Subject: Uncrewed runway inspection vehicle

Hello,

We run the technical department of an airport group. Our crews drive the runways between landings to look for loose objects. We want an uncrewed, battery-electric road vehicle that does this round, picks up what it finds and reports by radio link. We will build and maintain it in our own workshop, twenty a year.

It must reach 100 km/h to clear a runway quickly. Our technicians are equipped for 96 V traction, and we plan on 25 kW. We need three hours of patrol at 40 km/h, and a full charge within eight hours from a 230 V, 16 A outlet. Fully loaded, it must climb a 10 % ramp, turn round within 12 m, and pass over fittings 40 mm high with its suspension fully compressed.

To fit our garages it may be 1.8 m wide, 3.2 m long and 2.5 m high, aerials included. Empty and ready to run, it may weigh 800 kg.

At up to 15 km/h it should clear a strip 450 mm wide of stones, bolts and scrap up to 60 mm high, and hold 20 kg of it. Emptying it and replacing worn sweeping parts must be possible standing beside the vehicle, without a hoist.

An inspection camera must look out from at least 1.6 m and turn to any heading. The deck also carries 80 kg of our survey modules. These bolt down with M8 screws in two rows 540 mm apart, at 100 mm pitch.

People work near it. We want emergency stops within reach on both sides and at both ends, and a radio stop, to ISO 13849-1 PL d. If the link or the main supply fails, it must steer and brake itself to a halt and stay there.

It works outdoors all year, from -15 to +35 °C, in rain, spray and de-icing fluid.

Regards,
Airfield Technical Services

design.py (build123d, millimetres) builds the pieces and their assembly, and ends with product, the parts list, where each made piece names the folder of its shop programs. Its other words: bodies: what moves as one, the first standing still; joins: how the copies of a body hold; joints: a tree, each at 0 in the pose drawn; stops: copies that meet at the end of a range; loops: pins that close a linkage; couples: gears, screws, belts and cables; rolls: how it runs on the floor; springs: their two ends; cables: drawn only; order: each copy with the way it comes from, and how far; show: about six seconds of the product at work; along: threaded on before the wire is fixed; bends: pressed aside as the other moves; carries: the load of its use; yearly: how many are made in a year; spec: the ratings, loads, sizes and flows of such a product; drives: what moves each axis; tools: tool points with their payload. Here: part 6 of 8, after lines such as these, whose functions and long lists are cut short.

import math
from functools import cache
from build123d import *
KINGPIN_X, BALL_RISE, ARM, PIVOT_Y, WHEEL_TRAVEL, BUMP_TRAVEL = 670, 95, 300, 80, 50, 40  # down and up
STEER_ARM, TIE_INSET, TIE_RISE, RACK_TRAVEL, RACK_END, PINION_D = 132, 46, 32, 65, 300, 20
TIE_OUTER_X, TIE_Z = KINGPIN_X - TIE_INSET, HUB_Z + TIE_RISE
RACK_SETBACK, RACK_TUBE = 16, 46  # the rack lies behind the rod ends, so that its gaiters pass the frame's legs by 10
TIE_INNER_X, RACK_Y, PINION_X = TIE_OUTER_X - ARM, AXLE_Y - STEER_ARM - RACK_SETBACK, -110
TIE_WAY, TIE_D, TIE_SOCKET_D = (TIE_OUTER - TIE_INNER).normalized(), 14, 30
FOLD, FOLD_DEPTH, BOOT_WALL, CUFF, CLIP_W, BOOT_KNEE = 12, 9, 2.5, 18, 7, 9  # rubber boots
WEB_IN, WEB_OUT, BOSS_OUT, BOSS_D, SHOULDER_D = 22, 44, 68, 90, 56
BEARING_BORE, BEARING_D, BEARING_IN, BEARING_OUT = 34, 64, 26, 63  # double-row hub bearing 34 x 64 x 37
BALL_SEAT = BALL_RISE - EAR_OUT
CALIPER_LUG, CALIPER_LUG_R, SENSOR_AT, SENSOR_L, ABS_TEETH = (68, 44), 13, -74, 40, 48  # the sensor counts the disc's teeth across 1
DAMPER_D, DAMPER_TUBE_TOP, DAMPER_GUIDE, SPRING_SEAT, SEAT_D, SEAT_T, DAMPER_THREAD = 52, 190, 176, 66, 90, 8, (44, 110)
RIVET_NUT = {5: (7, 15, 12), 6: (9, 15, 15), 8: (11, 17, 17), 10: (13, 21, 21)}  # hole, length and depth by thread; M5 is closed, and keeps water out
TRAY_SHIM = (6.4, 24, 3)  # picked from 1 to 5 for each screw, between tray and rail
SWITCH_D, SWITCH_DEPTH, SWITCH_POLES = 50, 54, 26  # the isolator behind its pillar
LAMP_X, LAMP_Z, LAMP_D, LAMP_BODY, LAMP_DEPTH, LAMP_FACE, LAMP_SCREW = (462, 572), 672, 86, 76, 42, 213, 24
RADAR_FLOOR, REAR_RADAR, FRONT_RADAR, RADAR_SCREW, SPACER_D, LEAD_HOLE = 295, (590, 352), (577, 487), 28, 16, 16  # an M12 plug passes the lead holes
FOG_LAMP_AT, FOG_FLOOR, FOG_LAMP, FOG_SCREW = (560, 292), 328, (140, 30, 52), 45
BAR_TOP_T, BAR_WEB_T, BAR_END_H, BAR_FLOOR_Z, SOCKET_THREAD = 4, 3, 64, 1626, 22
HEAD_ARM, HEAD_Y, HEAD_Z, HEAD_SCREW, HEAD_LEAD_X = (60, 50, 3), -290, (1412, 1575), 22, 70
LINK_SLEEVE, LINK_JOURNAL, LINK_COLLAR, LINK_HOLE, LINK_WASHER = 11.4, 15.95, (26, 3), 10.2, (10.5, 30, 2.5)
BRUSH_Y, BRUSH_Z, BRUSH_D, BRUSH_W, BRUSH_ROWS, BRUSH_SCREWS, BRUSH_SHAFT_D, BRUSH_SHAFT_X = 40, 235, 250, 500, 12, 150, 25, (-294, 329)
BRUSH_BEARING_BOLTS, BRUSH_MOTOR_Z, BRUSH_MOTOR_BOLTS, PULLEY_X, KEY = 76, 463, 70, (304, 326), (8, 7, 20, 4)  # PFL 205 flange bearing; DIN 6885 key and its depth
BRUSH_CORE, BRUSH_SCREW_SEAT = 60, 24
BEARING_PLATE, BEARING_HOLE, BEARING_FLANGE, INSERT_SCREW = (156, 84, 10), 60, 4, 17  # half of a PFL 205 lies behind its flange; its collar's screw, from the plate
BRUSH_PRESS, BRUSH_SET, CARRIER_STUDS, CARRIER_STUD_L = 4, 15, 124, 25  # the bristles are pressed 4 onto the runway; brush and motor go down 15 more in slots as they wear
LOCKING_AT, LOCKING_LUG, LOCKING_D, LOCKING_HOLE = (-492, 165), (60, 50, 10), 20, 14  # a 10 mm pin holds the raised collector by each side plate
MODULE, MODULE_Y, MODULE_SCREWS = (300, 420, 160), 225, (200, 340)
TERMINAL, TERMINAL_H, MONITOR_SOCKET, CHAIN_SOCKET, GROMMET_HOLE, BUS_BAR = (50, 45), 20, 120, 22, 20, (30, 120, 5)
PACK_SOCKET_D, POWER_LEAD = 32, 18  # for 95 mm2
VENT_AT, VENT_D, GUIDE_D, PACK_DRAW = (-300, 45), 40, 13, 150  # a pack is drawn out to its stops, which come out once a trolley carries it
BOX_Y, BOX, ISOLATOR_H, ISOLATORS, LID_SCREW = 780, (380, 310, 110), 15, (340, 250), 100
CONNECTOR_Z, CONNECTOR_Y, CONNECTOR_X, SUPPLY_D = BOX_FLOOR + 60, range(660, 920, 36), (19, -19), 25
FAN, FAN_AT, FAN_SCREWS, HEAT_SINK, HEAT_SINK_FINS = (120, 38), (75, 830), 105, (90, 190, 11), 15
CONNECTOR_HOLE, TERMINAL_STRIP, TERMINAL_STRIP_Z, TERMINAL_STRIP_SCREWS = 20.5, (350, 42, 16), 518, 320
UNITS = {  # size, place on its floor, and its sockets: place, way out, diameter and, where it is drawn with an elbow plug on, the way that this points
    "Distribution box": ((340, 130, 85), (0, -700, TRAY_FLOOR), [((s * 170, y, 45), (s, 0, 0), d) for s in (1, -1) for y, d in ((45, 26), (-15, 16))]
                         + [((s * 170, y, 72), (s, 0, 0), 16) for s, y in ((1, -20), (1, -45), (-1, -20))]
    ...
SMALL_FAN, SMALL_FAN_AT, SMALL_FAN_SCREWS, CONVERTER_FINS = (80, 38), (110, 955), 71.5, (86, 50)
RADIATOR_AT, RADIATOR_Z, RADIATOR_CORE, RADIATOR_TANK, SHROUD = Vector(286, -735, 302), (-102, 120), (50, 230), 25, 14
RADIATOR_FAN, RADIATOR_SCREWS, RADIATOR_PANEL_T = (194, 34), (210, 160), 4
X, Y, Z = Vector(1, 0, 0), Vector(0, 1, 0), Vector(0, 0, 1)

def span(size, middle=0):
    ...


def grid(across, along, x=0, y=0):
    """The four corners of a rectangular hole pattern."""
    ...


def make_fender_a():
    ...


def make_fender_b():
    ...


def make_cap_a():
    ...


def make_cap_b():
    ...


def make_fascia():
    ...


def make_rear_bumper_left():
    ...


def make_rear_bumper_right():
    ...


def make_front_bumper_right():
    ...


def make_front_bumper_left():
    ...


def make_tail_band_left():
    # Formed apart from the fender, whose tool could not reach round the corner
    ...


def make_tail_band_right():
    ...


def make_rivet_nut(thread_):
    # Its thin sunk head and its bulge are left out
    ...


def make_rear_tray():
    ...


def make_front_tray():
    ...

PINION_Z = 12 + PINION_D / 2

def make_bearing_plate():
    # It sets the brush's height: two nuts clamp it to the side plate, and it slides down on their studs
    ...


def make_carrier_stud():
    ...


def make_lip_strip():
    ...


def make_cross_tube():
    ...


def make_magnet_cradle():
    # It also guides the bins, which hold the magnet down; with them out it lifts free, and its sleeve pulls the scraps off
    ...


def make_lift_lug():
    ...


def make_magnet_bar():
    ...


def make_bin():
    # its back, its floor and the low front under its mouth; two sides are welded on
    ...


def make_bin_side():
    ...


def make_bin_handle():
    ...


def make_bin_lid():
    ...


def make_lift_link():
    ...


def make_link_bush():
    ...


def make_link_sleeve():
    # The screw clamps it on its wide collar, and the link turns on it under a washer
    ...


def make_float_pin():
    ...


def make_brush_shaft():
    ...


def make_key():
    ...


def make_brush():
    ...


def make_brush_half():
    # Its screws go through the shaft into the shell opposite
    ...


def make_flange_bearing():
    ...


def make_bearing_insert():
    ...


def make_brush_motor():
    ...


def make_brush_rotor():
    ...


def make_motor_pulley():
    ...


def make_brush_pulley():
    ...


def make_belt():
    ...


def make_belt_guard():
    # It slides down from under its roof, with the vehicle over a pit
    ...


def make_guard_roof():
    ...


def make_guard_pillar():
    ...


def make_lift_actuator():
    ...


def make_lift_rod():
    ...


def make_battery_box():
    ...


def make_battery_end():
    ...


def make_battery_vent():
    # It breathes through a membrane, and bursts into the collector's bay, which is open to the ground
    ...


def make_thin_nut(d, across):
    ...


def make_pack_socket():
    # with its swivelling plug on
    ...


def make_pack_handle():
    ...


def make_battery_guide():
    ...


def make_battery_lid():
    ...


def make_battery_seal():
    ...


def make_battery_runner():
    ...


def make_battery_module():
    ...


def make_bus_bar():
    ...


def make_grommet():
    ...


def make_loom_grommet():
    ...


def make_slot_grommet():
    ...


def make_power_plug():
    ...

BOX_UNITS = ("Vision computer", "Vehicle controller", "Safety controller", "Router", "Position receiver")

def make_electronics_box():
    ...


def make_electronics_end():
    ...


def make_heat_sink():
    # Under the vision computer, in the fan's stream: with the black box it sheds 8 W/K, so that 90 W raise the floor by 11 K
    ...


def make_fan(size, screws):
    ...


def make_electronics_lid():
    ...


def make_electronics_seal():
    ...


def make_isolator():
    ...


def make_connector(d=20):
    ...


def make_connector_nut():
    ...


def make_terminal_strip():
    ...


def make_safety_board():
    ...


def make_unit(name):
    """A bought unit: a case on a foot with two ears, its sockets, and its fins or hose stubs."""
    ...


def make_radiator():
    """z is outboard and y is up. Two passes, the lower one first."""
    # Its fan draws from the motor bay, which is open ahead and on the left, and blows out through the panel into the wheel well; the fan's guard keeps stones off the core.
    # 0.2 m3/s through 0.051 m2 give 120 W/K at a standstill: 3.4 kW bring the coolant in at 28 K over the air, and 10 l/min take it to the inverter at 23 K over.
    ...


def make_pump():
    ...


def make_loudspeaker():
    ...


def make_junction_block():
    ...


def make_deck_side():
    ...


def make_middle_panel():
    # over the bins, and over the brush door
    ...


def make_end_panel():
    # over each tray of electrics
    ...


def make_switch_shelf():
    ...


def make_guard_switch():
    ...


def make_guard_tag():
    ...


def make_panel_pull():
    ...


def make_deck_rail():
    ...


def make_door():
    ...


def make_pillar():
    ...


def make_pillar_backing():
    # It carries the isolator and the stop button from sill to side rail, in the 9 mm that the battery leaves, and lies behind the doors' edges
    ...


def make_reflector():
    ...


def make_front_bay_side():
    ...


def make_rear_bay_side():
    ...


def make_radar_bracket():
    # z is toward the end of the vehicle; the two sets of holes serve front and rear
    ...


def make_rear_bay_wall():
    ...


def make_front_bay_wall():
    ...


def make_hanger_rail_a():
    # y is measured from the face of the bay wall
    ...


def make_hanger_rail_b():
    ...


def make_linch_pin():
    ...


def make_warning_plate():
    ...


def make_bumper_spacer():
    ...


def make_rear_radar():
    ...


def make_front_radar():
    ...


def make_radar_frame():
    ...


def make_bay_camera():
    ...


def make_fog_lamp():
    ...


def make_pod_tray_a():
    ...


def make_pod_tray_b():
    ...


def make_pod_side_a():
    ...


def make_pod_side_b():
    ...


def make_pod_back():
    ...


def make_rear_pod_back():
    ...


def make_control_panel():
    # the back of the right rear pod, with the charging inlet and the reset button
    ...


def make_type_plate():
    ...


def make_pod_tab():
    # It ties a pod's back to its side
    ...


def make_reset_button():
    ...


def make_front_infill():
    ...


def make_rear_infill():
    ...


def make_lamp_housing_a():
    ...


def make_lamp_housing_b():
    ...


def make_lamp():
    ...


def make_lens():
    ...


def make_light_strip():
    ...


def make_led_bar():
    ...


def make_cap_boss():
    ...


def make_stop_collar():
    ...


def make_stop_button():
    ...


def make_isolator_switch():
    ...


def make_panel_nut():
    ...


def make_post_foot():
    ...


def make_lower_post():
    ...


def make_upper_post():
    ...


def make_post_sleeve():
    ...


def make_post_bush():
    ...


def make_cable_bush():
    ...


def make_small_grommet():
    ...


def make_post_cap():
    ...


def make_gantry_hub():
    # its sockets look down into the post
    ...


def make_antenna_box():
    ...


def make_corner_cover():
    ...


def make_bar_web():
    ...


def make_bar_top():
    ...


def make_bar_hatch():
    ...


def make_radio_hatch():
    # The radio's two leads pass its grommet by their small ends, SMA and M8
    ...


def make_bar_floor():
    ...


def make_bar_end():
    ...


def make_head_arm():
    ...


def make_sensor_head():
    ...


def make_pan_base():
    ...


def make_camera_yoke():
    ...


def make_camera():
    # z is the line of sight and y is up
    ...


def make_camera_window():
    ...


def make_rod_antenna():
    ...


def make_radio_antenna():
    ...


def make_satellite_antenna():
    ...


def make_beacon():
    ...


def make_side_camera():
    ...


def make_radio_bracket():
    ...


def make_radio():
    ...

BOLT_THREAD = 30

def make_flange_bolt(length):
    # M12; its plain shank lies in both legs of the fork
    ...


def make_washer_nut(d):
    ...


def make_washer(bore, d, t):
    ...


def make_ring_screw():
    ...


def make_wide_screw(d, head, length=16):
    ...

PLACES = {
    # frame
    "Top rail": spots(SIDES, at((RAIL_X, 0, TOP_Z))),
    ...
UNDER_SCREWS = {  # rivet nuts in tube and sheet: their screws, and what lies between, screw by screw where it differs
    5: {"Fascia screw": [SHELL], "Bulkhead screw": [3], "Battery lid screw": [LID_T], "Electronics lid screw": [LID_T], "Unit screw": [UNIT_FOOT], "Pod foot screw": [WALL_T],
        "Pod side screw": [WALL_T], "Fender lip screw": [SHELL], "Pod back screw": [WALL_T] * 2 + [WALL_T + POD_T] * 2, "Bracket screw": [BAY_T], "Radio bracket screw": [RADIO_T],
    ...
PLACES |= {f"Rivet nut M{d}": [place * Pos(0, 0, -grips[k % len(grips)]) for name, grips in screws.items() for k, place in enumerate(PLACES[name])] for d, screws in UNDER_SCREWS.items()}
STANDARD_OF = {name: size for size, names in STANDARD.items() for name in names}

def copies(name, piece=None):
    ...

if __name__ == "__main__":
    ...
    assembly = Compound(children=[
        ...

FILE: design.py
        *copies("Lip strip", make_lip_strip()),  # Lip strip
        *copies("Lip screw"),  # Lip screw
        *copies("Lip nut"),  # Lip nut
        *copies("Cross tube", make_cross_tube()),  # Cross tube
        *copies("Magnet cradle", make_magnet_cradle()),  # Magnet cradle
        *copies("Lift lug", make_lift_lug()),  # Lift lug
        *copies("Magnet bar", make_magnet_bar()),  # Magnet bar
        *copies("Bin", make_bin()),  # Bin
        *copies("Bin side", make_bin_side()),  # Bin side
        *copies("Bin handle", make_bin_handle()),  # Bin handle
        *copies("Bin lid", make_bin_lid()),  # Bin lid
        *copies("Bin screw", make_ring_screw()),  # Bin screw
        *copies("Lift link", make_lift_link()),  # Lift link
        *copies("Link bush", make_link_bush()),  # Link bush
        *copies("Link sleeve", make_link_sleeve()),  # Link sleeve
        *copies("Link washer", make_washer(*LINK_WASHER)),  # Link washer
        *copies("Link pin"),  # Link pin
        *copies("Link nut", make_washer_nut(10)),  # Link nut
        *copies("Brush", make_brush()),  # Brush
        *copies("Brush half", make_brush_half()),  # Brush half
        *copies("Brush shaft", make_brush_shaft()),  # Brush shaft
        *copies("Brush screw"),  # Brush screw
        *copies("Key", make_key()),  # Key
        *copies("Bearing plate", make_bearing_plate()),  # Bearing plate
        *copies("Carrier stud", make_carrier_stud()),  # Carrier stud
        *copies("Carrier nut", make_washer_nut(10)),  # Carrier nut
        *copies("Flange bearing", make_flange_bearing()),  # Flange bearing
        *copies("Bearing insert", make_bearing_insert()),  # Bearing insert
        *copies("Collar screw"),  # Collar screw
        *copies("Bearing screw"),  # Bearing screw
        *copies("Brush motor", make_brush_motor()),  # Brush motor
        *copies("Brush rotor", make_brush_rotor()),  # Brush rotor
        *copies("Brush motor screw"),  # Brush motor screw
        *copies("Motor pulley", make_motor_pulley()),  # Motor pulley
        *copies("Brush pulley", make_brush_pulley()),  # Brush pulley
        *copies("Motor pulley screw"),  # Motor pulley screw
        *copies("Brush pulley screw"),  # Brush pulley screw
        *copies("Belt", make_belt()),  # Belt
        *copies("Belt guard", make_belt_guard()),  # Belt guard
        *copies("Guard roof", make_guard_roof()),  # Guard roof
        *copies("Guard pillar", make_guard_pillar()),  # Guard pillar
        *copies("Guard screw"),  # Guard screw
        *copies("Lift actuator", make_lift_actuator()),  # Lift actuator
        *copies("Lift rod", make_lift_rod()),  # Lift rod
        *copies("Lift bolt", make_flange_bolt(80)),  # Lift bolt
        *copies("Lift nut", make_washer_nut(12)),  # Lift nut
        *copies("Float pin", make_float_pin()),  # Float pin
        *copies("Float nut"),  # Float nut
        *copies("Battery box", make_battery_box()),  # Battery box
        *copies("Battery end", make_battery_end()),  # Battery end
        *copies("Battery vent", make_battery_vent()),  # Battery vent
        *copies("Vent nut", make_thin_nut(VENT_D, 46)),  # Vent nut
        *copies("Battery lid", make_battery_lid()),  # Battery lid
        *copies("Battery seal", make_battery_seal()),  # Battery seal
        *copies("Battery runner", make_battery_runner()),  # Battery runner
        *copies("Battery module", make_battery_module()),  # Battery module
        *copies("Module screw"),  # Module screw
        *copies("Bus bar", make_bus_bar()),  # Bus bar
        *copies("Bus bar screw"),  # Bus bar screw
        *copies("Power plug", make_power_plug()),  # Power plug
        *copies("Grommet", make_grommet()),  # Grommet
        *copies("Pack socket", make_pack_socket()),  # Pack socket
        *copies("Pack connector", make_connector()),  # Pack connector
        *copies("Pack nut", make_connector_nut()),  # Pack nut
        *copies("Socket nut", make_thin_nut(PACK_SOCKET_D, 36)),  # Socket nut
        *copies("Pack handle", make_pack_handle()),  # Pack handle
        *copies("Slot grommet", make_slot_grommet()),  # Slot grommet
        *copies("Loom grommet", make_loom_grommet()),  # Loom grommet
        *copies("Battery lid screw"),  # Battery lid screw
        *copies("Battery bolt"),  # Battery bolt
        *copies("Battery guide", make_battery_guide()),  # Battery guide
        *copies("Front tray", make_front_tray()),  # Front tray
        *copies("Rear tray", make_rear_tray()),  # Rear tray
        *copies("Tray shim", make_washer(*TRAY_SHIM)),  # Tray shim
        *copies("Tray screw", make_wide_screw(6, 18, 20)),  # Tray screw
        *copies("Distribution box", make_unit("Distribution box")),  # Distribution box
        *copies("Inverter", make_unit("Inverter")),  # Inverter
        *copies("Charger", make_unit("Charger")),  # Charger
        *copies("Header tank", make_unit("Header tank")),  # Header tank
        *copies("Converter", make_unit("Converter")),  # Converter
        *copies("Backup battery", make_unit("Backup battery")),  # Backup battery
        *copies("Vision computer", make_unit("Vision computer")),  # Vision computer
        *copies("Vehicle controller", make_unit("Vehicle controller")),  # Vehicle controller
        *copies("Safety controller", make_unit("Safety controller")),  # Safety controller
        *copies("Router", make_unit("Router")),  # Router
        *copies("Position receiver", make_unit("Position receiver")),  # Position receiver
        *copies("Unit screw"),  # Unit screw
        *copies("Isolator", make_isolator()),  # Isolator
        *copies("Isolator screw"),  # Isolator screw
        *copies("Electronics box", make_electronics_box()),  # Electronics box
        *copies("Electronics end", make_electronics_end()),  # Electronics end
        *copies("Heat sink", make_heat_sink()),  # Heat sink
        *copies("Box fan", make_fan(FAN, FAN_SCREWS)),  # Box fan
        *copies("Converter fan", make_fan(SMALL_FAN, SMALL_FAN_SCREWS)),  # Converter fan
        *copies("Fan screw"),  # Fan screw
        *copies("Supply connector", make_connector(SUPPLY_D)),  # Supply connector
        *copies("Supply nut", make_thin_nut(SUPPLY_D, 30)),  # Supply nut
        *copies("Electronics lid", make_electronics_lid()),  # Electronics lid
        *copies("Electronics seal", make_electronics_seal()),  # Electronics seal
        *copies("Electronics lid screw"),  # Electronics lid screw
        *copies("Connector", make_connector()),  # Connector
        *copies("Charging inlet", make_connector()),  # Charging inlet
        *copies("Connector nut", make_connector_nut()),  # Connector nut
        *copies("Earth screw"),  # Earth screw
        *copies("Terminal strip", make_terminal_strip()),  # Terminal strip
        *copies("Terminal strip screw"),  # Terminal strip screw
        *copies("Standoff"),  # Standoff
        *copies("Safety board", make_safety_board()),  # Safety board
        *copies("Board screw"),  # Board screw
        *copies("Radiator", make_radiator()),  # Radiator
        *copies("Radiator screw"),  # Radiator screw
        *copies("Coolant pump", make_pump()),  # Coolant pump
        *copies("Loudspeaker", make_loudspeaker()),  # Loudspeaker
        *copies("Bulkhead screw"),  # Bulkhead screw
        *copies("Junction block", make_junction_block()),  # Junction block
        *copies("Junction screw"),  # Junction screw
        *copies("Deck side", make_deck_side()),  # Deck side
        *copies("Deck screw"),  # Deck screw
        *copies("Deck rail", make_deck_rail()),  # Deck rail
        *copies("Deck rail screw"),  # Deck rail screw
        *copies("Middle panel", make_middle_panel()),  # Middle panel
        *copies("End panel", make_end_panel()),  # End panel
        *copies("Panel screw"),  # Panel screw
        *copies("Hatch screw", make_wide_screw(6, 16)),  # Hatch screw
        *copies("Switch shelf", make_switch_shelf()),  # Switch shelf
        *copies("Guard switch", make_guard_switch()),  # Guard switch
        *copies("Guard switch screw"),  # Guard switch screw
        *copies("Guard tag", make_guard_tag()),  # Guard tag
        *copies("Panel pull", make_panel_pull()),  # Panel pull
        *copies("Door", make_door()),  # Door
        *copies("Pillar", make_pillar()),  # Pillar
        *copies("Pillar backing", make_pillar_backing()),  # Pillar backing
        *copies("Door screw", make_wide_screw(8, 28)),  # Door screw
        *copies("Pillar screw"),  # Pillar screw
        *copies("Reflector", make_reflector()),  # Reflector
        *copies("Stop collar", make_stop_collar()),  # Stop collar
        *copies("Stop button", make_stop_button()),  # Stop button
        *copies("Isolator switch", make_isolator_switch()),  # Isolator switch
        *copies("Panel nut", make_panel_nut()),  # Panel nut
        *copies("Switch nut", make_thin_nut(SWITCH_D, 58)),  # Switch nut
        *copies("Reset button", make_reset_button()),  # Reset button
        *copies("Front bay wall", make_front_bay_wall()),  # Front bay wall
        *copies("Rear bay wall", make_rear_bay_wall()),  # Rear bay wall
        *copies("Bay screw"),  # Bay screw
        *copies("Front bay side", make_front_bay_side()),  # Front bay side
        *copies("Rear bay side", make_rear_bay_side()),  # Rear bay side
        *copies("Bay seam screw"),  # Bay seam screw
        *copies("Hanger rail A", make_hanger_rail_a()),  # Hanger rail A
        *copies("Hanger rail B", make_hanger_rail_b()),  # Hanger rail B
        *copies("Warning plate", make_warning_plate()),  # Warning plate
        *copies("Hanger screw"),  # Hanger screw
        *copies("Linch pin", make_linch_pin()),  # Linch pin
        *copies("Fascia", make_fascia()),  # Fascia
        *copies("Front bumper right", make_front_bumper_right()),  # Front bumper right
        *copies("Front bumper left", make_front_bumper_left()),  # Front bumper left
        *copies("Rear bumper right", make_rear_bumper_right()),  # Rear bumper right
        *copies("Rear bumper left", make_rear_bumper_left()),  # Rear bumper left
        *copies("Tail band right", make_tail_band_right()),  # Tail band right
        *copies("Tail band left", make_tail_band_left()),  # Tail band left
        *copies("Fascia screw"),  # Fascia screw
        *copies("Front radar", make_front_radar()),  # Front radar
        *copies("Rear radar", make_rear_radar()),  # Rear radar
        *copies("Radar bracket", make_radar_bracket()),  # Radar bracket
        *copies("Bracket screw"),  # Bracket screw
        *copies("Bumper spacer", make_bumper_spacer()),  # Bumper spacer
        *copies("Radar screw"),  # Radar screw
        *copies("Bumper screw"),  # Bumper screw
        *copies("Radar frame", make_radar_frame()),  # Radar frame
        *copies("Radar frame screw"),  # Radar frame screw
        *copies("Radar frame nut"),  # Radar frame nut
        *copies("Bay camera", make_bay_camera()),  # Bay camera
        *copies("Middle radar screw"),  # Middle radar screw
        *copies("Fog lamp", make_fog_lamp()),  # Fog lamp
        *copies("Fog lamp screw"),  # Fog lamp screw
        *copies("Fender A", make_fender_a()),  # Fender A
        *copies("Fender B", make_fender_b()),  # Fender B
        *copies("Cap A", make_cap_a()),  # Cap A
        *copies("Cap B", make_cap_b()),  # Cap B
        *copies("Pod tray A", make_pod_tray_a()),  # Pod tray A

        *copies("Pod tray B", make_pod_tray_b()),  # Pod tray B
        *copies("Pod side A", make_pod_side_a()),  # Pod side A
        *copies("Pod side B", make_pod_side_b()),  # Pod side B
        *copies("Lamp housing A", make_lamp_housing_a()),  # Lamp housing A
        *copies("Lamp housing B", make_lamp_housing_b()),  # Lamp housing B
        *copies("Fender screw", make_wide_screw(6, 22)),  # Fender screw
        *copies("Fender lip screw"),  # Fender lip screw
        *copies("Tower screw"),  # Tower screw
        *copies("Pod foot screw"),  # Pod foot screw
        *copies("Pod side screw"),  # Pod side screw
        *copies("Front pod back", make_pod_back()),  # Front pod back
        *copies("Rear pod back", make_rear_pod_back()),  # Rear pod back
        *copies("Control panel", make_control_panel()),  # Control panel
        *copies("Type plate", make_type_plate()),  # Type plate
        *copies("Plate screw"),  # Plate screw
        *copies("Pod tab", make_pod_tab()),  # Pod tab
        *copies("Pod edge screw"),  # Pod edge screw
        *copies("Front infill", make_front_infill()),  # Front infill
        *copies("Rear infill", make_rear_infill()),  # Rear infill
        *copies("Pod back screw"),  # Pod back screw
        *copies("Headlamp", make_lamp()),  # Headlamp
        *copies("Headlamp lens", make_lens()),  # Headlamp lens
        *copies("Reversing lamp", make_lamp()),  # Reversing lamp
        *copies("Reversing lens", make_lens()),  # Reversing lens
        *copies("Tail lamp", make_lamp()),  # Tail lamp
        *copies("Tail lens", make_lens()),  # Tail lens
        *copies("Lamp screw"),  # Lamp screw
        *copies("Insert"),  # Insert
        *copies("Light strip", make_light_strip()),  # Light strip
        *copies("Strip screw"),  # Strip screw
        *copies("LED bar", make_led_bar()),  # LED bar
        *copies("Cap boss", make_cap_boss()),  # Cap boss
        *copies("Cap screw"),  # Cap screw
        *copies("Post foot", make_post_foot()),  # Post foot
        *copies("Post bolt"),  # Post bolt
        *copies("Lower post", make_lower_post()),  # Lower post
        *copies("Upper post", make_upper_post()),  # Upper post
        *copies("Post cap", make_post_cap()),  # Post cap
        *copies("Antenna box", make_antenna_box()),  # Antenna box
        *copies("Rod antenna", make_rod_antenna()),  # Rod antenna
        *copies("Gantry hub", make_gantry_hub()),  # Gantry hub
        *copies("Hub screw"),  # Hub screw
        *copies("Corner cover", make_corner_cover()),  # Corner cover
        *copies("Cover screw"),  # Cover screw
        *copies("Side camera", make_side_camera()),  # Side camera
        *copies("Bar web", make_bar_web()),  # Bar web
        *copies("Bar top", make_bar_top()),  # Bar top
        *copies("Bar floor", make_bar_floor()),  # Bar floor
        *copies("Bar hatch", make_bar_hatch()),  # Bar hatch
        *copies("Radio hatch", make_radio_hatch()),  # Radio hatch
        *copies("Bar hatch screw"),  # Bar hatch screw
        *copies("Bar end", make_bar_end()),  # Bar end
        *copies("Bar bolt"),  # Bar bolt
        *copies("Post sleeve", make_post_sleeve()),  # Post sleeve
        *copies("Cable bush", make_cable_bush()),  # Cable bush
        *copies("Post bush", make_post_bush()),  # Post bush
        *copies("Small grommet", make_small_grommet()),  # Small grommet
        *copies("Head arm", make_head_arm()),  # Head arm
        *copies("Sensor head", make_sensor_head()),  # Sensor head
        *copies("Head screw"),  # Head screw
        *copies("Pan base", make_pan_base()),  # Pan base
        *copies("Camera yoke", make_camera_yoke()),  # Camera yoke
        *copies("Camera", make_camera()),  # Camera
        *copies("Camera window", make_camera_window()),  # Camera window
        *copies("Pan screw"),  # Pan screw
        *copies("Satellite antenna", make_satellite_antenna()),  # Satellite antenna
        *copies("Radio antenna", make_radio_antenna()),  # Radio antenna
        *copies("Beacon", make_beacon()),  # Beacon
        *copies("Radio bracket", make_radio_bracket()),  # Radio bracket
        *copies("Radio bracket screw"),  # Radio bracket screw
        *copies("Radio", make_radio()),  # Radio
        *copies("Radio screw"),  # Radio screw
        *copies("Rivet nut M5", make_rivet_nut(5)),  # Rivet nut M5
        *copies("Rivet nut M6", make_rivet_nut(6)),  # Rivet nut M6
        *copies("Rivet nut M8", make_rivet_nut(8)),  # Rivet nut M8
        *copies("Rivet nut M10", make_rivet_nut(10)),  # Rivet nut M10
    ])


# ---------------------------------------------------------------- the product
def every(*names):
    return [f"{name}-{k + 1}" for name in names for k in range(len(PLACES[name]))]


def share(k, of, *names):
    """The copies of these pieces that belong to the k-th of so many corners, sides or wishbones."""
    return [copy for name in names for n in [len(PLACES[name]) // of] for copy in every(name)[k * n:(k + 1) * n]]


def handed(name):
    """The copies of a handed piece, in the order of the corners."""
    return [f"{name} A-1", f"{name} B-1", f"{name} B-2", f"{name} A-2"]


def joined(how, many, few):
    """Each of many to its own one of few."""
    return [[copy, few[k * len(few) // len(many)], how] for k, copy in enumerate(many)]


def made(material, finish, *names):
    return {name: {"folder": name.lower().replace(" ", "_"), "material": material, "finish": finish} for name in names}


def thread(male, d, pitch, start, end):
    return {"male": male, "d": d, "pitch": pitch, "from": list(start), "to": list(end)}


def tapped(d, pitch, places, start, end):
    return [thread(False, d, pitch, (x, y, start), (x, y, end)) for x, y in places]


def shank(d, pitch, length, plain=0):
    return [thread(True, d, pitch, (0, 0, -plain), (0, 0, -length))]


def bought(what, *parts):
    """parts: name, grams, material, finish, and threads if it has any."""
    return {name: {"bought": what, "grams": grams, "material": material, "finish": finish, **({"threads": threads[0]} if threads else {})} for name, grams, material, finish, *threads in parts}


def alike(what, names, *part):
    """One bought part that serves in several places."""
    return bought(what, *[(name, *part) for name in names])


PROFILE, SHEET, STEEL, STAINLESS, ALUMINIUM = "aluminium 6063-T6", "aluminium 5052-H32", "structural steel S355", "stainless steel 304", "aluminium 6061-T6"
BLACK, GREY, YELLOW, BLACK_PLASTIC, YELLOW_PLASTIC = "#17191d paint", "#33363c paint", "#f7b500 paint", "#1e2126 plastic", "#f7b500 plastic"
FRAME_TUBES = ["Top rail", "Axle rail", "Main cross member", "Deck cross member", "Outrigger", "Leg", "Corner post", "Side rail", "Sill", "Battery rail", "Battery slide", "Tie bar", "Cradle bar", "Rack bar", "Toe block", "Clevis"]
COARSE = {5: 0.8, 6: 1, 8: 1.25, 10: 1.5}
STEM = [thread(True, 16, 1, (0, 0, 0), (0, 0, -14))]
PANEL_THREAD = [thread(True, SOCKET_THREAD, 1.5, (0, 0, 0), (0, 0, -14))]
LAMP_THREADS = tapped(4, 0.7, [(x, 0) for x in span(2 * LAMP_SCREW)], -LAMP_DEPTH, 10 - LAMP_DEPTH)
RADAR_THREADS = tapped(6, 1, [(0, y) for y in span(2 * RADAR_SCREW)], 0, 16)
TIE_SEAT, YOKE_SEAT = RACK_END - TIE_INNER_X, KINGPIN_X + BEARING_IN
STUD_THREAD = [thread(True, 12, 1.75, (0, 0, BALL_SEAT + 16), (0, 0, BALL_SEAT + 35))]

PIECES = {
    **made(PROFILE, BLACK, *FRAME_TUBES, "Lower post", "Upper post", "Post sleeve", "Head arm"),
    **made(PROFILE, "aluminium", "Deck rail", "Antenna box"),
    **made(SHEET, BLACK, "Pivot cheek", "Tower cheek", "Tower plate", "Bulkhead", "Splash guard", "Radiator panel", "Switch shelf", "Link plate", "Locking lug", "End belly plate", "Side belly plate", "Front bay wall", "Rear bay wall",
           "Front bay side", "Rear bay side", "Front infill", "Rear infill", "Post foot", "Post cap", "Bar web", "Bar top", "Bar floor", "Bar end", "Pod tray A", "Pod tray B", "Radar bracket"),
    **made(SHEET, GREY, "Deck side", "Middle panel", "End panel", "Door", "Pillar", "Pillar backing", "Pod side A", "Pod side B"),
    **made(SHEET, "aluminium", "Front tray", "Rear tray", "Battery box", "Battery end", "Battery lid", "Battery runner"),
    **made(SHEET, BLACK, "Electronics box", "Electronics end", "Electronics lid", "Bar hatch", "Radio hatch", "Pod tab"),
    **made(SHEET, "#c8201c paint", "Warning plate"),
    "Front pod back": {"folder": "pod_back", "material": SHEET, "finish": YELLOW},
    **made(SHEET, GREY, "Rear pod back", "Control panel"),
    **made(SHEET, "aluminium", "Type plate"),
    **made(STEEL, BLACK, "Wishbone leg", "Pivot block", "Ball eye", "Damper lug"),
    **made("copper", "copper", "Bus bar"),
    **made("steel C45", "zinc steel", "Hub", "Taper seat"),
    **made(STEEL, "zinc steel", "Hub washer"),
    **made("spring steel", YELLOW, "Spring"),
    **made(ALUMINIUM, "aluminium", "Upright A", "Upright B", "Bumper spacer", "Cap boss"),
    **made(STAINLESS, "stainless steel", "Collector side", "Bearing plate", "Brush hood", "Brush door", "Funnel cheek", "Ramp", "Cross tube", "Magnet cradle", "Lift lug", "Bin", "Bin side", "Bin handle", "Bin lid",
           "Belt guard", "Guard roof", "Guard pillar", "Lip strip", "Lift link", "Link sleeve", "Brush shaft", "Hanger rail A", "Hanger rail B", "Radio bracket"),
    **made("ASA", YELLOW_PLASTIC, "Fender A", "Fender B", "Cap A", "Cap B", "Tail band right", "Tail band left"),
    **made("ASA", BLACK_PLASTIC, "Fascia", "Front bumper right", "Front bumper left", "Rear bumper right", "Rear bumper left"),
    **made("PA12", BLACK, "Lamp housing A", "Lamp housing B", "Radar frame"),
    **made("PA12", YELLOW, "Corner cover"),
    **made("acrylic", "#c4ffd2 plastic", "Light strip"),
    **made("rubber EPDM", "black rubber", "Lip"),
    **made("foam", "black rubber", "Battery seal", "Electronics seal"),  # closed-cell EPDM
    **made("FR4", "green plastic", "Safety board"),
    **{name: {"bought": size} for name, size in STANDARD_OF.items()},
    **bought("PTFE-lined plain bush 17 x 22 x 32 with wiper lips", ("Bush shell", 35, "steel", "blackened steel")),
    **bought("hardened top-hat sleeve 12 x 17 x 18.5", ("Bush sleeve", 23, "stainless steel", "steel")),
    **bought("stainless shim washer 12 x 25, picked to fit in steps of 0.1, 1.5 nominal", ("Pivot shim", 4, "stainless steel", "steel")),
    **bought("circlip DIN 471 38 x 1.75, stainless", ("Ball circlip", 6, "stainless steel", "steel")),
    **bought("hexagon flange bolt DIN 6921 M12 x 90, 10.9", ("Lower pivot bolt", 105, "steel", "zinc steel", shank(12, 1.75, 90, 90 - BOLT_THREAD))),
    **alike("hexagon flange bolt DIN 6921 M12 x 80, 10.9", ("Pivot bolt", "Damper bolt", "Lift bolt"), 96, "steel", "zinc steel", shank(12, 1.75, 80, 80 - BOLT_THREAD)),
    **alike("self-locking all-metal nut M12 with captive washer", ("Pivot nut", "Ball nut", "Rod end nut", "Damper nut", "Lift nut", "Gauge nut"), 30, "steel", "zinc steel", tapped(12, 1.75, [(0, 0)], 3, 15)),
    **alike("self-locking all-metal nut M10 with captive washer", ("Link nut", "Carrier nut"), 19, "steel", "zinc steel", tapped(10, 1.5, [(0, 0)], 2.5, 12.5)),
    **bought("weld stud ISO 13918 M10 x 25, stainless", ("Carrier stud", 14, STAINLESS, "steel", [thread(True, 10, 1.5, (0, 0, 3), (0, 0, CARRIER_STUD_L))])),
    **bought("sealed press-in ball joint, 26 mm ball, 16 mm 1:8 taper stud", ("Ball housing", 170, "steel", "blackened steel"), ("Ball stud", 125, "steel", "zinc steel", STUD_THREAD)),
    **bought("coil-over damper with bump and rebound stops, 70 mm stroke", ("Damper body", 1450, "steel", BLACK, [thread(True, DAMPER_D, 1.5, *[(0, 0, z) for z in DAMPER_THREAD])]),
             ("Damper rod", 650, "steel", "chrome")),
    **bought("threaded spring seat M52 x 1.5", ("Spring seat", 105, "aluminium", "aluminium", tapped(DAMPER_D, 1.5, [(0, 0)], -SEAT_T, SEAT_T))),
    **bought("lock ring M52 x 1.5", ("Lock ring", 32, "aluminium", "aluminium", tapped(DAMPER_D, 1.5, [(0, 0)], -SEAT_T, 0))),
    **bought("sealed double-row hub bearing 34 x 64 x 37", ("Bearing outer ring", 270, "steel", "steel"), ("Bearing inner ring", 200, "steel", "steel")),
    **bought("circlip DIN 472 64 x 2, stainless", ("Circlip", 14, "stainless steel", "steel")),
    **bought("knurled wheel stud M12", ("Wheel stud", 55, "steel", "zinc steel", [thread(True, 12, 1.75, (0, 0, 20), (0, 0, 41))])),
    **bought("brake disc 240 x 10, 4 x 100, with 48-tooth ABS ring", ("Brake disc", 3100, "cast iron", "steel")),
    **bought("floating brake caliper with pads, 38 mm piston", ("Caliper", 2100, "aluminium", GREY, tapped(10, 1.5, [(CALIPER_LUG[0], y) for y in span(2 * CALIPER_LUG[1])], WEB_OUT, WEB_OUT + 17))),
    **bought("Hall wheel-speed sensor M8, 24 V", ("Speed sensor", 30, "stainless steel", "steel", [thread(True, 8, 1, (0, 0, 0), (0, 0, -SENSOR_L))])),
    **bought("alloy wheel 13 x 5 ET41, 4 x 100, with tyre 155/55 R13", ("Rim", 5200, "aluminium", "#565a62 paint"), ("Tyre", 5600, "rubber", "black rubber")),
    **bought("inner tie rod with axial ball joint", ("Tie rod socket", 150, "steel", "zinc steel", [thread(True, 14, 1.5, (0, 0, TIE_SEAT), (0, 0, TIE_SEAT - 18))]),
             ("Tie rod", 330, "steel", "zinc steel", [thread(True, 12, 1.75, (0, 0, ARM - 74), (0, 0, ARM - 25))])),
    **bought("sealed tie rod end, 26 mm ball, 16 mm 1:8 taper stud", ("Rod end", 180, "steel", "zinc steel", [thread(False, 12, 1.75, (-50, 0, 0), (-20, 0, 0))]), ("Rod end ball", 125, "steel", "zinc steel", STUD_THREAD)),
    **bought("steering rack gaiter 46 x 14, 130 mm stroke, with a spring clip on its small end", ("Rack gaiter", 70, "rubber EPDM", "black rubber")),
    **bought("ball joint boot 30 x 14, with a spring clip on its small end", ("Toe link boot", 22, "rubber CR", "black rubber")),
    **bought(f"boot clip with ear {RACK_TUBE + 2 * BOOT_WALL:g} x {CLIP_W}, stainless", ("Gaiter clip", 6, "stainless steel", "steel")),
    **bought(f"boot clip with ear {TIE_SOCKET_D + 2 * BOOT_WALL:g} x {CLIP_W}, stainless", ("Toe boot clip", 4, "stainless steel", "steel")),
    **bought("electric steering rack 4 kN, with 24 V 500 W brushless motor, 20:1 planetary gearbox and two absolute angle channels",
             ("Rack housing", 2900, "aluminium", "aluminium"), ("Rack", 1950, "steel", "steel", [thread(False, 14, 1.5, (s * RACK_END, 0, 0), (s * (RACK_END - 22), 0, 0)) for s in (1, -1)]),
             ("Steering pinion", 850, "steel", "steel"), ("Steering motor", 3900, "aluminium", BLACK), ("Steering rotor", 900, "steel", "steel")),
    **bought("electric brake actuator 24 V 400 W with tandem master cylinder, spring-applied parking backup, rear pressure limiter and four-channel ABS modulator", ("Brake unit", 8800, "aluminium", GREY)),
    **bought("electric axle: 96 V 25 kW 100 N m liquid-cooled permanent-magnet motor with resolver, 7:1 helical reducer, differential and two axle tubes with sealed outboard bearings",
             ("Reducer case", 9400, "aluminium", "aluminium"), ("Differential", 6300, "steel", "steel"), ("Layshaft", 4100, "steel", "steel"),
             ("Reducer output", 2800, "steel", "steel"), ("Output bearing", 260, "steel", "steel"),
             ("Traction rotor", 9800, "steel", "steel"), ("Traction stator", 16000, "copper", "copper"), ("Resolver", 180, "steel", "copper"), ("Motor housing", 7200, "aluminium", "aluminium")),
    **bought("drive shaft with two sealed universal joints and a booted slip spline, 500 N m", ("Inner yoke", 1350, "steel", BLACK), ("Spline boot", 40, "rubber CR", "black rubber"),
             ("Output clip", 6, "stainless steel", "steel"), ("Yoke clip", 5, "stainless steel", "steel"), ("Shaft cross", 230, "steel", "steel"), ("Drive shaft", 1800, "steel", BLACK),
             ("Outer yoke", 780, "steel", BLACK, [thread(True, 20, 2.5, (0, 0, YOKE_SEAT + 57), (0, 0, YOKE_SEAT + 90))])),
    **bought("half of a two-piece through-bolt engine mount 54 x 33, 60 Shore", ("Drive mount", 75, "rubber NR", "black rubber")),
    **bought("steel spacer tube 10.5 x 18 x 75", ("Mount sleeve", 99, "steel", "zinc steel")),
    **bought("snubbing washer 10.5 x 54 x 5", ("Mount washer", 86, "steel", "zinc steel")),
    **bought("rubber isolator 20 x 15, M6 stud and thread", ("Isolator", 16, "steel", "black rubber", [thread(True, 6, 1, (0, 0, 0), (0, 0, -10)), *tapped(6, 1, [(0, 0)], ISOLATOR_H, 5)])),
    **bought("ferrite magnet bar 500 x 40 x 25 in a pull-off stainless sleeve", ("Magnet bar", 2700, "stainless steel", "steel")),
    **bought("wrapped plain bush 16 x 18 x 8", ("Link bush", 4, "phosphor bronze", "brass")),
    **bought("large washer ISO 7093 10.5 x 30 x 2.5, stainless", ("Link washer", 12, "stainless steel", "steel")),
    **bought("shoulder screw ISO 7379 12 x 55, M10, hardened", ("Float pin", 72, "steel", "zinc steel", shank(10, 1.5, 16))),
    **bought("polyurethane wheel 125 x 32 on a hub with sealed ball bearings, 200 kg", ("Gauge wheel", 380, "PA6", "black plastic"), ("Gauge hub", 80, "stainless steel", "steel")),
    **bought("rubber buffer 25 x 30, M6 stud", ("Buffer", 25, "rubber", "black rubber", shank(6, 1, 12))),
    **bought("indexing plunger M20 x 1.5 with rest position, 10 mm pin, 10 mm stroke, stainless", ("Locking pin", 160, "stainless steel", "steel", shank(LOCKING_D, 1.5, LOCKING_LUG[2]))),
    **bought("captive hand screw M6 x 14 with folding ring", ("Bin screw", 12, "stainless steel", "steel", shank(6, 1, 14))),
    **alike("captive guard screw M6 x 16 with hexagon socket", ("Hatch screw", "Brush door screw"), 9, "stainless steel", "steel", shank(6, 1, 16)),
    **bought("non-contact coded guard interlock sensor 24 V 1 W, ISO 14119 type 4, two safety outputs, 10 mm range, IP69", ("Guard switch", 45, "PBT-GF30", "#c8201c plastic")),
    **bought("coded tag for a guard interlock", ("Guard tag", 10, "PBT-GF30", "#c8201c plastic")),
    **bought("half shell of a split roller brush 250 x 250, polypropylene bristles, with M6 inserts",
             ("Brush", 800, "PP", "#d9581e plastic", tapped(6, 1, [(x, 0) for x in span(BRUSH_SCREWS)], BRUSH_SHAFT_D / 2, BRUSH_CORE / 2))),
    **bought("half shell of a split roller brush 250 x 250, polypropylene bristles, counterbored", ("Brush half", 800, "PP", "#d9581e plastic")),
    **bought("parallel key DIN 6885 A 8 x 7 x 20", ("Key", 8, "steel", "steel")),
    **bought("sealed flange bearing PFL 205", ("Flange bearing", 150, "stainless steel", "steel"), ("Bearing insert", 130, "stainless steel", "steel", [thread(False, 5, 0.8, (17, 0, INSERT_SCREW), (12.5, 0, INSERT_SCREW))])),
    **bought("brushless motor 96 V 750 W 3000 rpm with driver", ("Brush motor", 4300, "aluminium", BLACK, tapped(6, 1, grid(BRUSH_MOTOR_BOLTS, BRUSH_MOTOR_BOLTS), 0, -14)), ("Brush rotor", 1900, "steel", "steel")),
    **bought("pulley HTD 5M 18 teeth, 14 mm D bore", ("Motor pulley", 45, "aluminium", "aluminium", [thread(False, 4, 0.7, (14, 0, -6), (6, 0, -6))])),
    **bought("pulley HTD 5M 90 teeth, 25 mm keyed bore", ("Brush pulley", 620, "aluminium", "aluminium", [thread(False, 6, 1, (-24, 0, -6), (-12.5, 0, -6))])),
    **bought("toothed belt HTD 740-5M-15", ("Belt", 45, "rubber", "black rubber")),
    **bought("self-locking lead screw actuator 24 V 1.5 kN 30 mm/s with end switches and bushed eyes", ("Lift actuator", 2300, "aluminium", GREY), ("Lift rod", 500, "stainless steel", "steel")),
    **bought("lithium battery module 24 V 4.5 kWh in a housing, with fuse, cell monitor, protection, thermistors and heater", ("Battery module", 33000, "aluminium", "#2b5fa8 paint",
             tapped(8, 1.25, grid(*MODULE_SCREWS), 0, 16) + tapped(8, 1.25, [(x, TERMINAL[1] - MODULE_Y) for x in span(2 * TERMINAL[0])], MODULE[2] + TERMINAL_H, MODULE[2] + TERMINAL_H - 14))),
    **bought("rubber grommet for a 20 mm hole", ("Grommet", 3, "rubber EPDM", "black rubber")),
    **bought("battery vent M40 with breathing and burst membrane, IP67", ("Battery vent", 25, "PA6", "black plastic", shank(VENT_D, 1.5, 10))),
    **bought("lock nut M40 x 1.5", ("Vent nut", 4, "PA6", "black plastic", tapped(VENT_D, 1.5, [(0, 0)], 0, 5))),
    **bought("sealed touch-proof battery socket M32 with keyed elbow plug for 95 mm2, 500 A", ("Pack socket", 260, "PA6", "#e8701a plastic", shank(PACK_SOCKET_D, 1.5, 10))),
    **bought("lock nut M32 x 1.5", ("Socket nut", 13, "brass", "steel", tapped(PACK_SOCKET_D, 1.5, [(0, 0)], 0, 5))),
    **bought("weld-on bow handle 130 x 55, aluminium tube", ("Pack handle", 45, "aluminium", "aluminium")),
    **bought("pan head shoulder screw DIN 923 M10 x 5", ("Battery guide", 24, "stainless steel", "steel", shank(10, 1.5, 13.5))),
    **bought("rubber grommet for a 40 mm hole", ("Loom grommet", 8, "rubber EPDM", "black rubber")),
    **bought("rubber edge grommet for a slot 190 x 60", ("Slot grommet", 20, "rubber EPDM", "black rubber")),
    **bought("threaded cable bush M22 x 1.5", ("Cable bush", 2, "PA6", "black plastic", [thread(True, SOCKET_THREAD, 1.5, (0, 0, 0), (0, 0, -10))])),
    **bought("insulated screw-in cable terminal M8 for 95 mm2, 500 A", ("Power plug", 60, "copper", "#e8701a plastic", [thread(True, 8, 1.25, (0, 0, 0), (0, 0, -11))])),
    **bought("rubber grommet for a 14 mm hole", ("Small grommet", 1, "rubber EPDM", "black rubber")),
    **bought("rubber cable bush 44 x 25", ("Post bush", 22, "rubber EPDM", "black rubber")),
    **{name: piece for d, (*_, depth) in RIVET_NUT.items()
       for name, piece in bought(f"knurled blind rivet nut M{d}, thin head, stainless", (f"Rivet nut M{d}", d * d // 9, "stainless steel", "steel", tapped(d, COARSE[d], [(0, 0)], 0, -depth))).items()},
    **alike("sealed bulkhead connector M20, keyed, 35 A", ("Connector", "Pack connector"), 45, "brass", "steel", shank(20, 1, 10)),
    **bought("sealed bulkhead power connector M25, keyed, 100 A", ("Supply connector", 80, "brass", "steel", shank(SUPPLY_D, 1.5, 10))),
    **bought("lock nut M25 x 1.5", ("Supply nut", 12, "brass", "steel", tapped(SUPPLY_D, 1.5, [(0, 0)], 0, 5))),
    **bought("extruded heat sink 190 x 90 x 11", ("Heat sink", 260, "aluminium", BLACK)),
    **bought("guarded fan 120 x 38, 24 V 8 W, IP68", ("Box fan", 330, "PBT-GF30", "black plastic", tapped(4, 0.7, grid(FAN_SCREWS, FAN_SCREWS), 0, 10))),
    **bought("guarded fan 80 x 38, 24 V 10 W, IP68", ("Converter fan", 190, "PBT-GF30", "black plastic", tapped(4, 0.7, grid(SMALL_FAN_SCREWS, SMALL_FAN_SCREWS), 0, 10))),
    **bought("sealed charging inlet M20, 230 V 16 A with earth pin, pilot contact and cap", ("Charging inlet", 45, "brass", "steel", [thread(True, 20, 1, (0, 0, 0), (0, 0, -10))])),
    **alike("lock nut M20 x 1", ("Connector nut", "Pack nut"), 6, "brass", "steel", tapped(20, 1, [(0, 0)], 0, 4)),
    **bought("push-in terminal strip 24 V 100 A with a blade fuse for each branch", ("Terminal strip", 420, "PA6", "grey plastic", tapped(5, 0.8, [(x, 0) for x in span(TERMINAL_STRIP_SCREWS)], 0, 12))),
    **bought("96 V 500 A distribution box with 400 A main fuse, branch fuses, precharge, bleed resistor, insulation monitor, charge contactor and two drive contactors with mirror contacts, sealed IP67",
             ("Distribution box", 5800, "aluminium", "#e06a10 paint")),
    **bought("liquid-cooled traction inverter 96 V 450 A with settable battery current limit, sealed IP67", ("Inverter", 4800, "aluminium", "aluminium")),
    **bought("liquid-cooled battery charger 230 V to 96 V 3.3 kW, isolated, with input fuse and interlock input, sealed IP67", ("Charger", 4200, "aluminium", "aluminium")),
    **bought("converter 96 V to 24 V 80 A, isolated, with fused output and fins for forced air, sealed IP67", ("Converter", 2750, "aluminium", "aluminium")),
    **bought("high-rate backup battery 24 V 10 Ah, 120 A continuous, of 8s4p 26650 lithium iron phosphate power cells, with protection, thermistor, 5 A charge limiter and main relay, sealed IP67",
             ("Backup battery", 3300, "ABS", "black plastic")),
    **bought("fanless vision computer 24 V 60 W", ("Vision computer", 1600, "aluminium", BLACK)),
    **bought("vehicle controller 24 V 5 W with three CAN buses", ("Vehicle controller", 350, "aluminium", "aluminium")),
    **bought("certified safety controller 24 V 3 W, PL e, with pulsed two-channel inputs, monitored reset and contact feedback", ("Safety controller", 260, "PA6", "#f2d21b plastic")),
    **bought("5G router with Ethernet switch 24 V 12 W", ("Router", 400, "aluminium", "#2b5fa8 paint")),
    **bought("RTK satellite receiver with inertial unit 24 V 3 W", ("Position receiver", 120, "aluminium", "#c8201c paint")),
    **bought("two-pass radiator, core 230 x 220 x 50, with shroud and guarded fan 24 V 90 W, IP68", ("Radiator", 3200, "aluminium", BLACK, tapped(6, 1, grid(*RADIATOR_SCREWS), 0, -SHROUD))),
    **bought("coolant pump 24 V 50 W, 10 l/min, sealed IP67", ("Coolant pump", 1900, "PA6-GF30", "black plastic")),
    **bought("coolant header tank 0.7 l with pressure cap", ("Header tank", 350, "PP", "white plastic")),
    **bought("horn loudspeaker with amplifier 24 V 50 W", ("Loudspeaker", 1900, "ABS", "grey plastic")),
    **bought("sealed junction block with 8 M12 sockets, 24 V", ("Junction block", 220, "PA6-GF30", "black plastic")),
    **bought("sealed Ethernet and antenna hub 24 V 3 W", ("Gantry hub", 210, "aluminium", "aluminium")),
    **bought("amber side reflector 130 x 45, self-adhesive", ("Reflector", 35, "acrylic", "#f0641e plastic")),
    **bought("captive door screw M8 x 16 with 28 mm black head", ("Door screw", 28, "stainless steel", BLACK, shank(8, 1.25, 16))),
    **bought("body panel screw M6 x 16 with 22 mm captive washer", ("Fender screw", 12, "stainless steel", BLACK, shank(6, 1, 16))),
    **bought("socket screw M6 x 20 with 18 mm captive washer", ("Tray screw", 11, "stainless steel", "steel", shank(6, 1, 20))),
    **bought("stainless shim washer 6.4 x 24, picked to fit in steps of 0.5, 3 nominal", ("Tray shim", 10, "stainless steel", "steel")),
    **bought("recessed pull 132 x 62, closed back", ("Panel pull", 35, "ASA", "black plastic")),
    **bought("ground camera M16, 24 V 2 W, IP67", ("Bay camera", 60, "aluminium", BLACK, STEM)),
    **bought("emergency stop button 22 mm, two opening contacts 24 V 3 A", ("Stop collar", 70, "PA6", "#f5a04a plastic", PANEL_THREAD), ("Stop button", 15, "PA6", "#dc2814 plastic")),
    **bought("lockable battery isolator switch 120 V 500 A with auxiliary contact, IP67", ("Isolator switch", 520, "PA6", "black plastic", shank(SWITCH_D, 1.5, 14))),
    **bought("lock nut M50 x 1.5", ("Switch nut", 6, "PA6", "black plastic", tapped(SWITCH_D, 1.5, [(0, 0)], 0, 5))),
    **bought("lit push button 22 mm, 24 V, IP67", ("Reset button", 30, "PA6", "#19b89a plastic", PANEL_THREAD)),
    **bought("panel nut M22 x 1.5", ("Panel nut", 4, "PA6", "black plastic", tapped(SOCKET_THREAD, 1.5, [(0, 0)], 0, 6))),
    **bought("linch pin 8 mm with spring clip ring", ("Linch pin", 30, "stainless steel", "steel")),
    **bought("77 GHz radar sensor 24 V 4 W, 100 x 84", ("Front radar", 300, "PBT-GF30", "#2f8fe0 plastic", RADAR_THREADS)),
    **bought("77 GHz radar sensor 24 V 4 W, 84 x 84", ("Rear radar", 260, "PBT-GF30", "#3f9ad8 plastic", RADAR_THREADS)),
    **bought("LED work lamp 24 V 18 W", ("Fog lamp", 380, "aluminium", "#8a8c84 paint", tapped(5, 0.8, [(0, y) for y in span(2 * FOG_SCREW)], 0, 12))),
    **bought("LED headlamp 86 mm 24 V 20 W", ("Headlamp", 380, "aluminium", BLACK, LAMP_THREADS), ("Headlamp lens", 30, "PC", "chrome")),
    **bought("LED reversing ring lamp 86 mm 24 V 4 W", ("Reversing lamp", 180, "PC", "white plastic", LAMP_THREADS), ("Reversing lens", 30, "PC", "#6b6660 plastic")),
    **bought("LED tail and turn lamp 86 mm 24 V 4 W", ("Tail lamp", 180, "PC", "#e03c14 plastic", LAMP_THREADS), ("Tail lens", 30, "PC", "#ffd21e plastic")),
    **bought("LED status bar 24 V 4 W, self-adhesive", ("LED bar", 40, "silicone", "white plastic")),
    **bought("5G rod antenna 560 mm with N socket", ("Rod antenna", 620, "PVC", "#eeeaf0 plastic", STEM)),
    **bought("UHF rod antenna 320 mm with N socket", ("Radio antenna", 260, "PVC", "#ecc9a0 plastic", STEM)),
    **bought("satellite antenna with Wi-Fi stub", ("Satellite antenna", 420, "ASA", "#f6f1d8 plastic", STEM)),
    **bought("amber LED beacon 24 V 5 W", ("Beacon", 120, "PC", "#ffd23c plastic", STEM)),
    **bought("side camera 24 V 2 W", ("Side camera", 140, "aluminium", BLACK, PANEL_THREAD)),
    **bought("radio stop receiver 24 V 2 W", ("Radio", 240, "ASA", "#d8d2c6 plastic", tapped(4, 0.7, [(x, 0) for x in span(50)], 0, 10))),
    **bought("lidar and pavement camera head 24 V 25 W", ("Sensor head", 3400, "aluminium", BLACK, tapped(6, 1, [(0, y) for y in span(2 * HEAD_SCREW)], 0, -14))),
    **bought("pan-tilt zoom camera 24 V 20 W with two 60:1 worm servo motors, absolute encoders and slip ring",
             ("Pan base", 650, "aluminium", "aluminium"), ("Camera yoke", 600, "aluminium", "#c9c6c0 paint"), ("Camera", 950, "aluminium", "white paint"), ("Camera window", 40, "glass", "black plastic")),
}

BUMPERS = every("Front bumper right", "Front bumper left", "Rear bumper right", "Rear bumper left")
PANELS = [f"{name} panel-{end}" for end in (1, 2) for name in ("Middle", "End")]
POD_BACKS = every("Front pod back", "Control panel", "Rear pod back")
NUT_HOSTS = {  # what each screw's rivet nut is set in
    **dict.fromkeys(("Tray screw", "Fascia screw"), every("Top rail") * 2),
    **dict.fromkeys(("Pod side screw", "Fender lip screw", "Pod back screw"), handed("Pod tray")),
    **{screw: every(host) for screw, host in {
        "Deck screw": "Side rail", "Deck rail screw": "Top rail", "Fender screw": "Corner post", "Buffer": "Top rail", "Isolator": "Front tray",
        "Battery lid screw": "Battery box", "Electronics lid screw": "Electronics box", "Bracket screw": "Radar bracket", "Radio bracket screw": "Radio hatch", "Bar hatch screw": "Bar floor"}.items()},
    "Belly screw": [tube for k in range(4) for tube in [f"Axle rail-{k + 1}"] * 2 + [f"Main cross member-{k // 2 + 1}"] * 2],
    "Hatch screw": [f"Deck cross member-{n}" for end in (1, 1, 2, 2) for n in (3, end)],
    "Panel screw": [f"Deck cross member-{n}" for end in (1, 1, 2, 2) for n in (end, 3 + end)],
    "Bumper screw": BUMPERS,
    "Bulkhead screw": ["Bulkhead-1", "Bulkhead-2", "Bulkhead-4"],
    "Door screw": [f"{tube}-{side}" for side in (1, 2) * 2 for tube in ("Sill", "Side rail") * 2],
    "Pillar screw": [f"{tube}-{side}" for side in (1, 2) for tube in ("Sill", "Side rail")],
    "Battery bolt": every("Sill") * 2,
    "Battery guide": [tube for pair in zip(every("Battery rail") * 2, every("Battery slide")) for tube in pair],
    "Unit screw": ["Electronics box-1" if name in BOX_UNITS else "Front tray-1" if y > 0 else "Rear tray-1" for name, (_, (_, y, _), _) in UNITS.items()],
    "Pod foot screw": every("Deck side") * 2,
    **dict.fromkeys(("Hanger screw", "Bay seam screw"), every("Front bay wall", "Rear bay wall")),
    "Bin screw": ["Cross tube-3"],
    "Brush door screw": ["Cross tube-4"],
}
HOST_OF = {nut: host for d, screws in UNDER_SCREWS.items()
           for nut, (_, host, _) in zip(every(f"Rivet nut M{d}"), [join for name in screws for join in joined("crimp", every(name), NUT_HOSTS[name])])}


def nuts_in(*hosts):
    """The rivet nuts in these copies, or in all copies of these pieces."""
    return [nut for nut, host in HOST_OF.items() if host in hosts or host.rpartition("-")[0] in hosts]


# ---- bodies and joints
BODIES, JOINTS, LOOPS, STOPS, SPRINGS = {"frame": []}, [], [], [], []


def joint(name, kind, on, point, axis, parts, moves=None, **more):
    BODIES[moves or name] = parts
    JOINTS.append({"name": name, "type": kind, "on": on, "moves": moves or name, "at": list(point), "axis": list(axis), **more})


def loop(a, b, point, axis=None):
    LOOPS.append({"between": [a, b], "at": list(point), **({"axis": list(axis)} if axis else {"type": "ball"})})


PINION_AT = (PINION_X, RACK_Y, TIE_Z + PINION_Z)
joint("steering", "slide", "frame", (0, RACK_Y, TIE_Z), X, ["Rack-1", *every("Tie rod socket")[:2]], "rack", range=[-RACK_TRAVEL, RACK_TRAVEL])
joint("steering pinion", "hinge", "frame", PINION_AT, Y, ["Steering pinion-1"])
joint("steering rotor", "hinge", "frame", Vector(PINION_AT) - Y * 160, Y, ["Steering rotor-1"])
STOPS += [{"joint": "steering", "at": s * RACK_TRAVEL, "between": [socket, "Rack housing-1"]} for s, socket in ((-1, "Tie rod socket-1"), (1, "Tie rod socket-2"))]

WISHBONE = ("Wishbone leg", "Pivot block", "Ball eye", "Bush shell", "Ball housing", "Ball circlip")
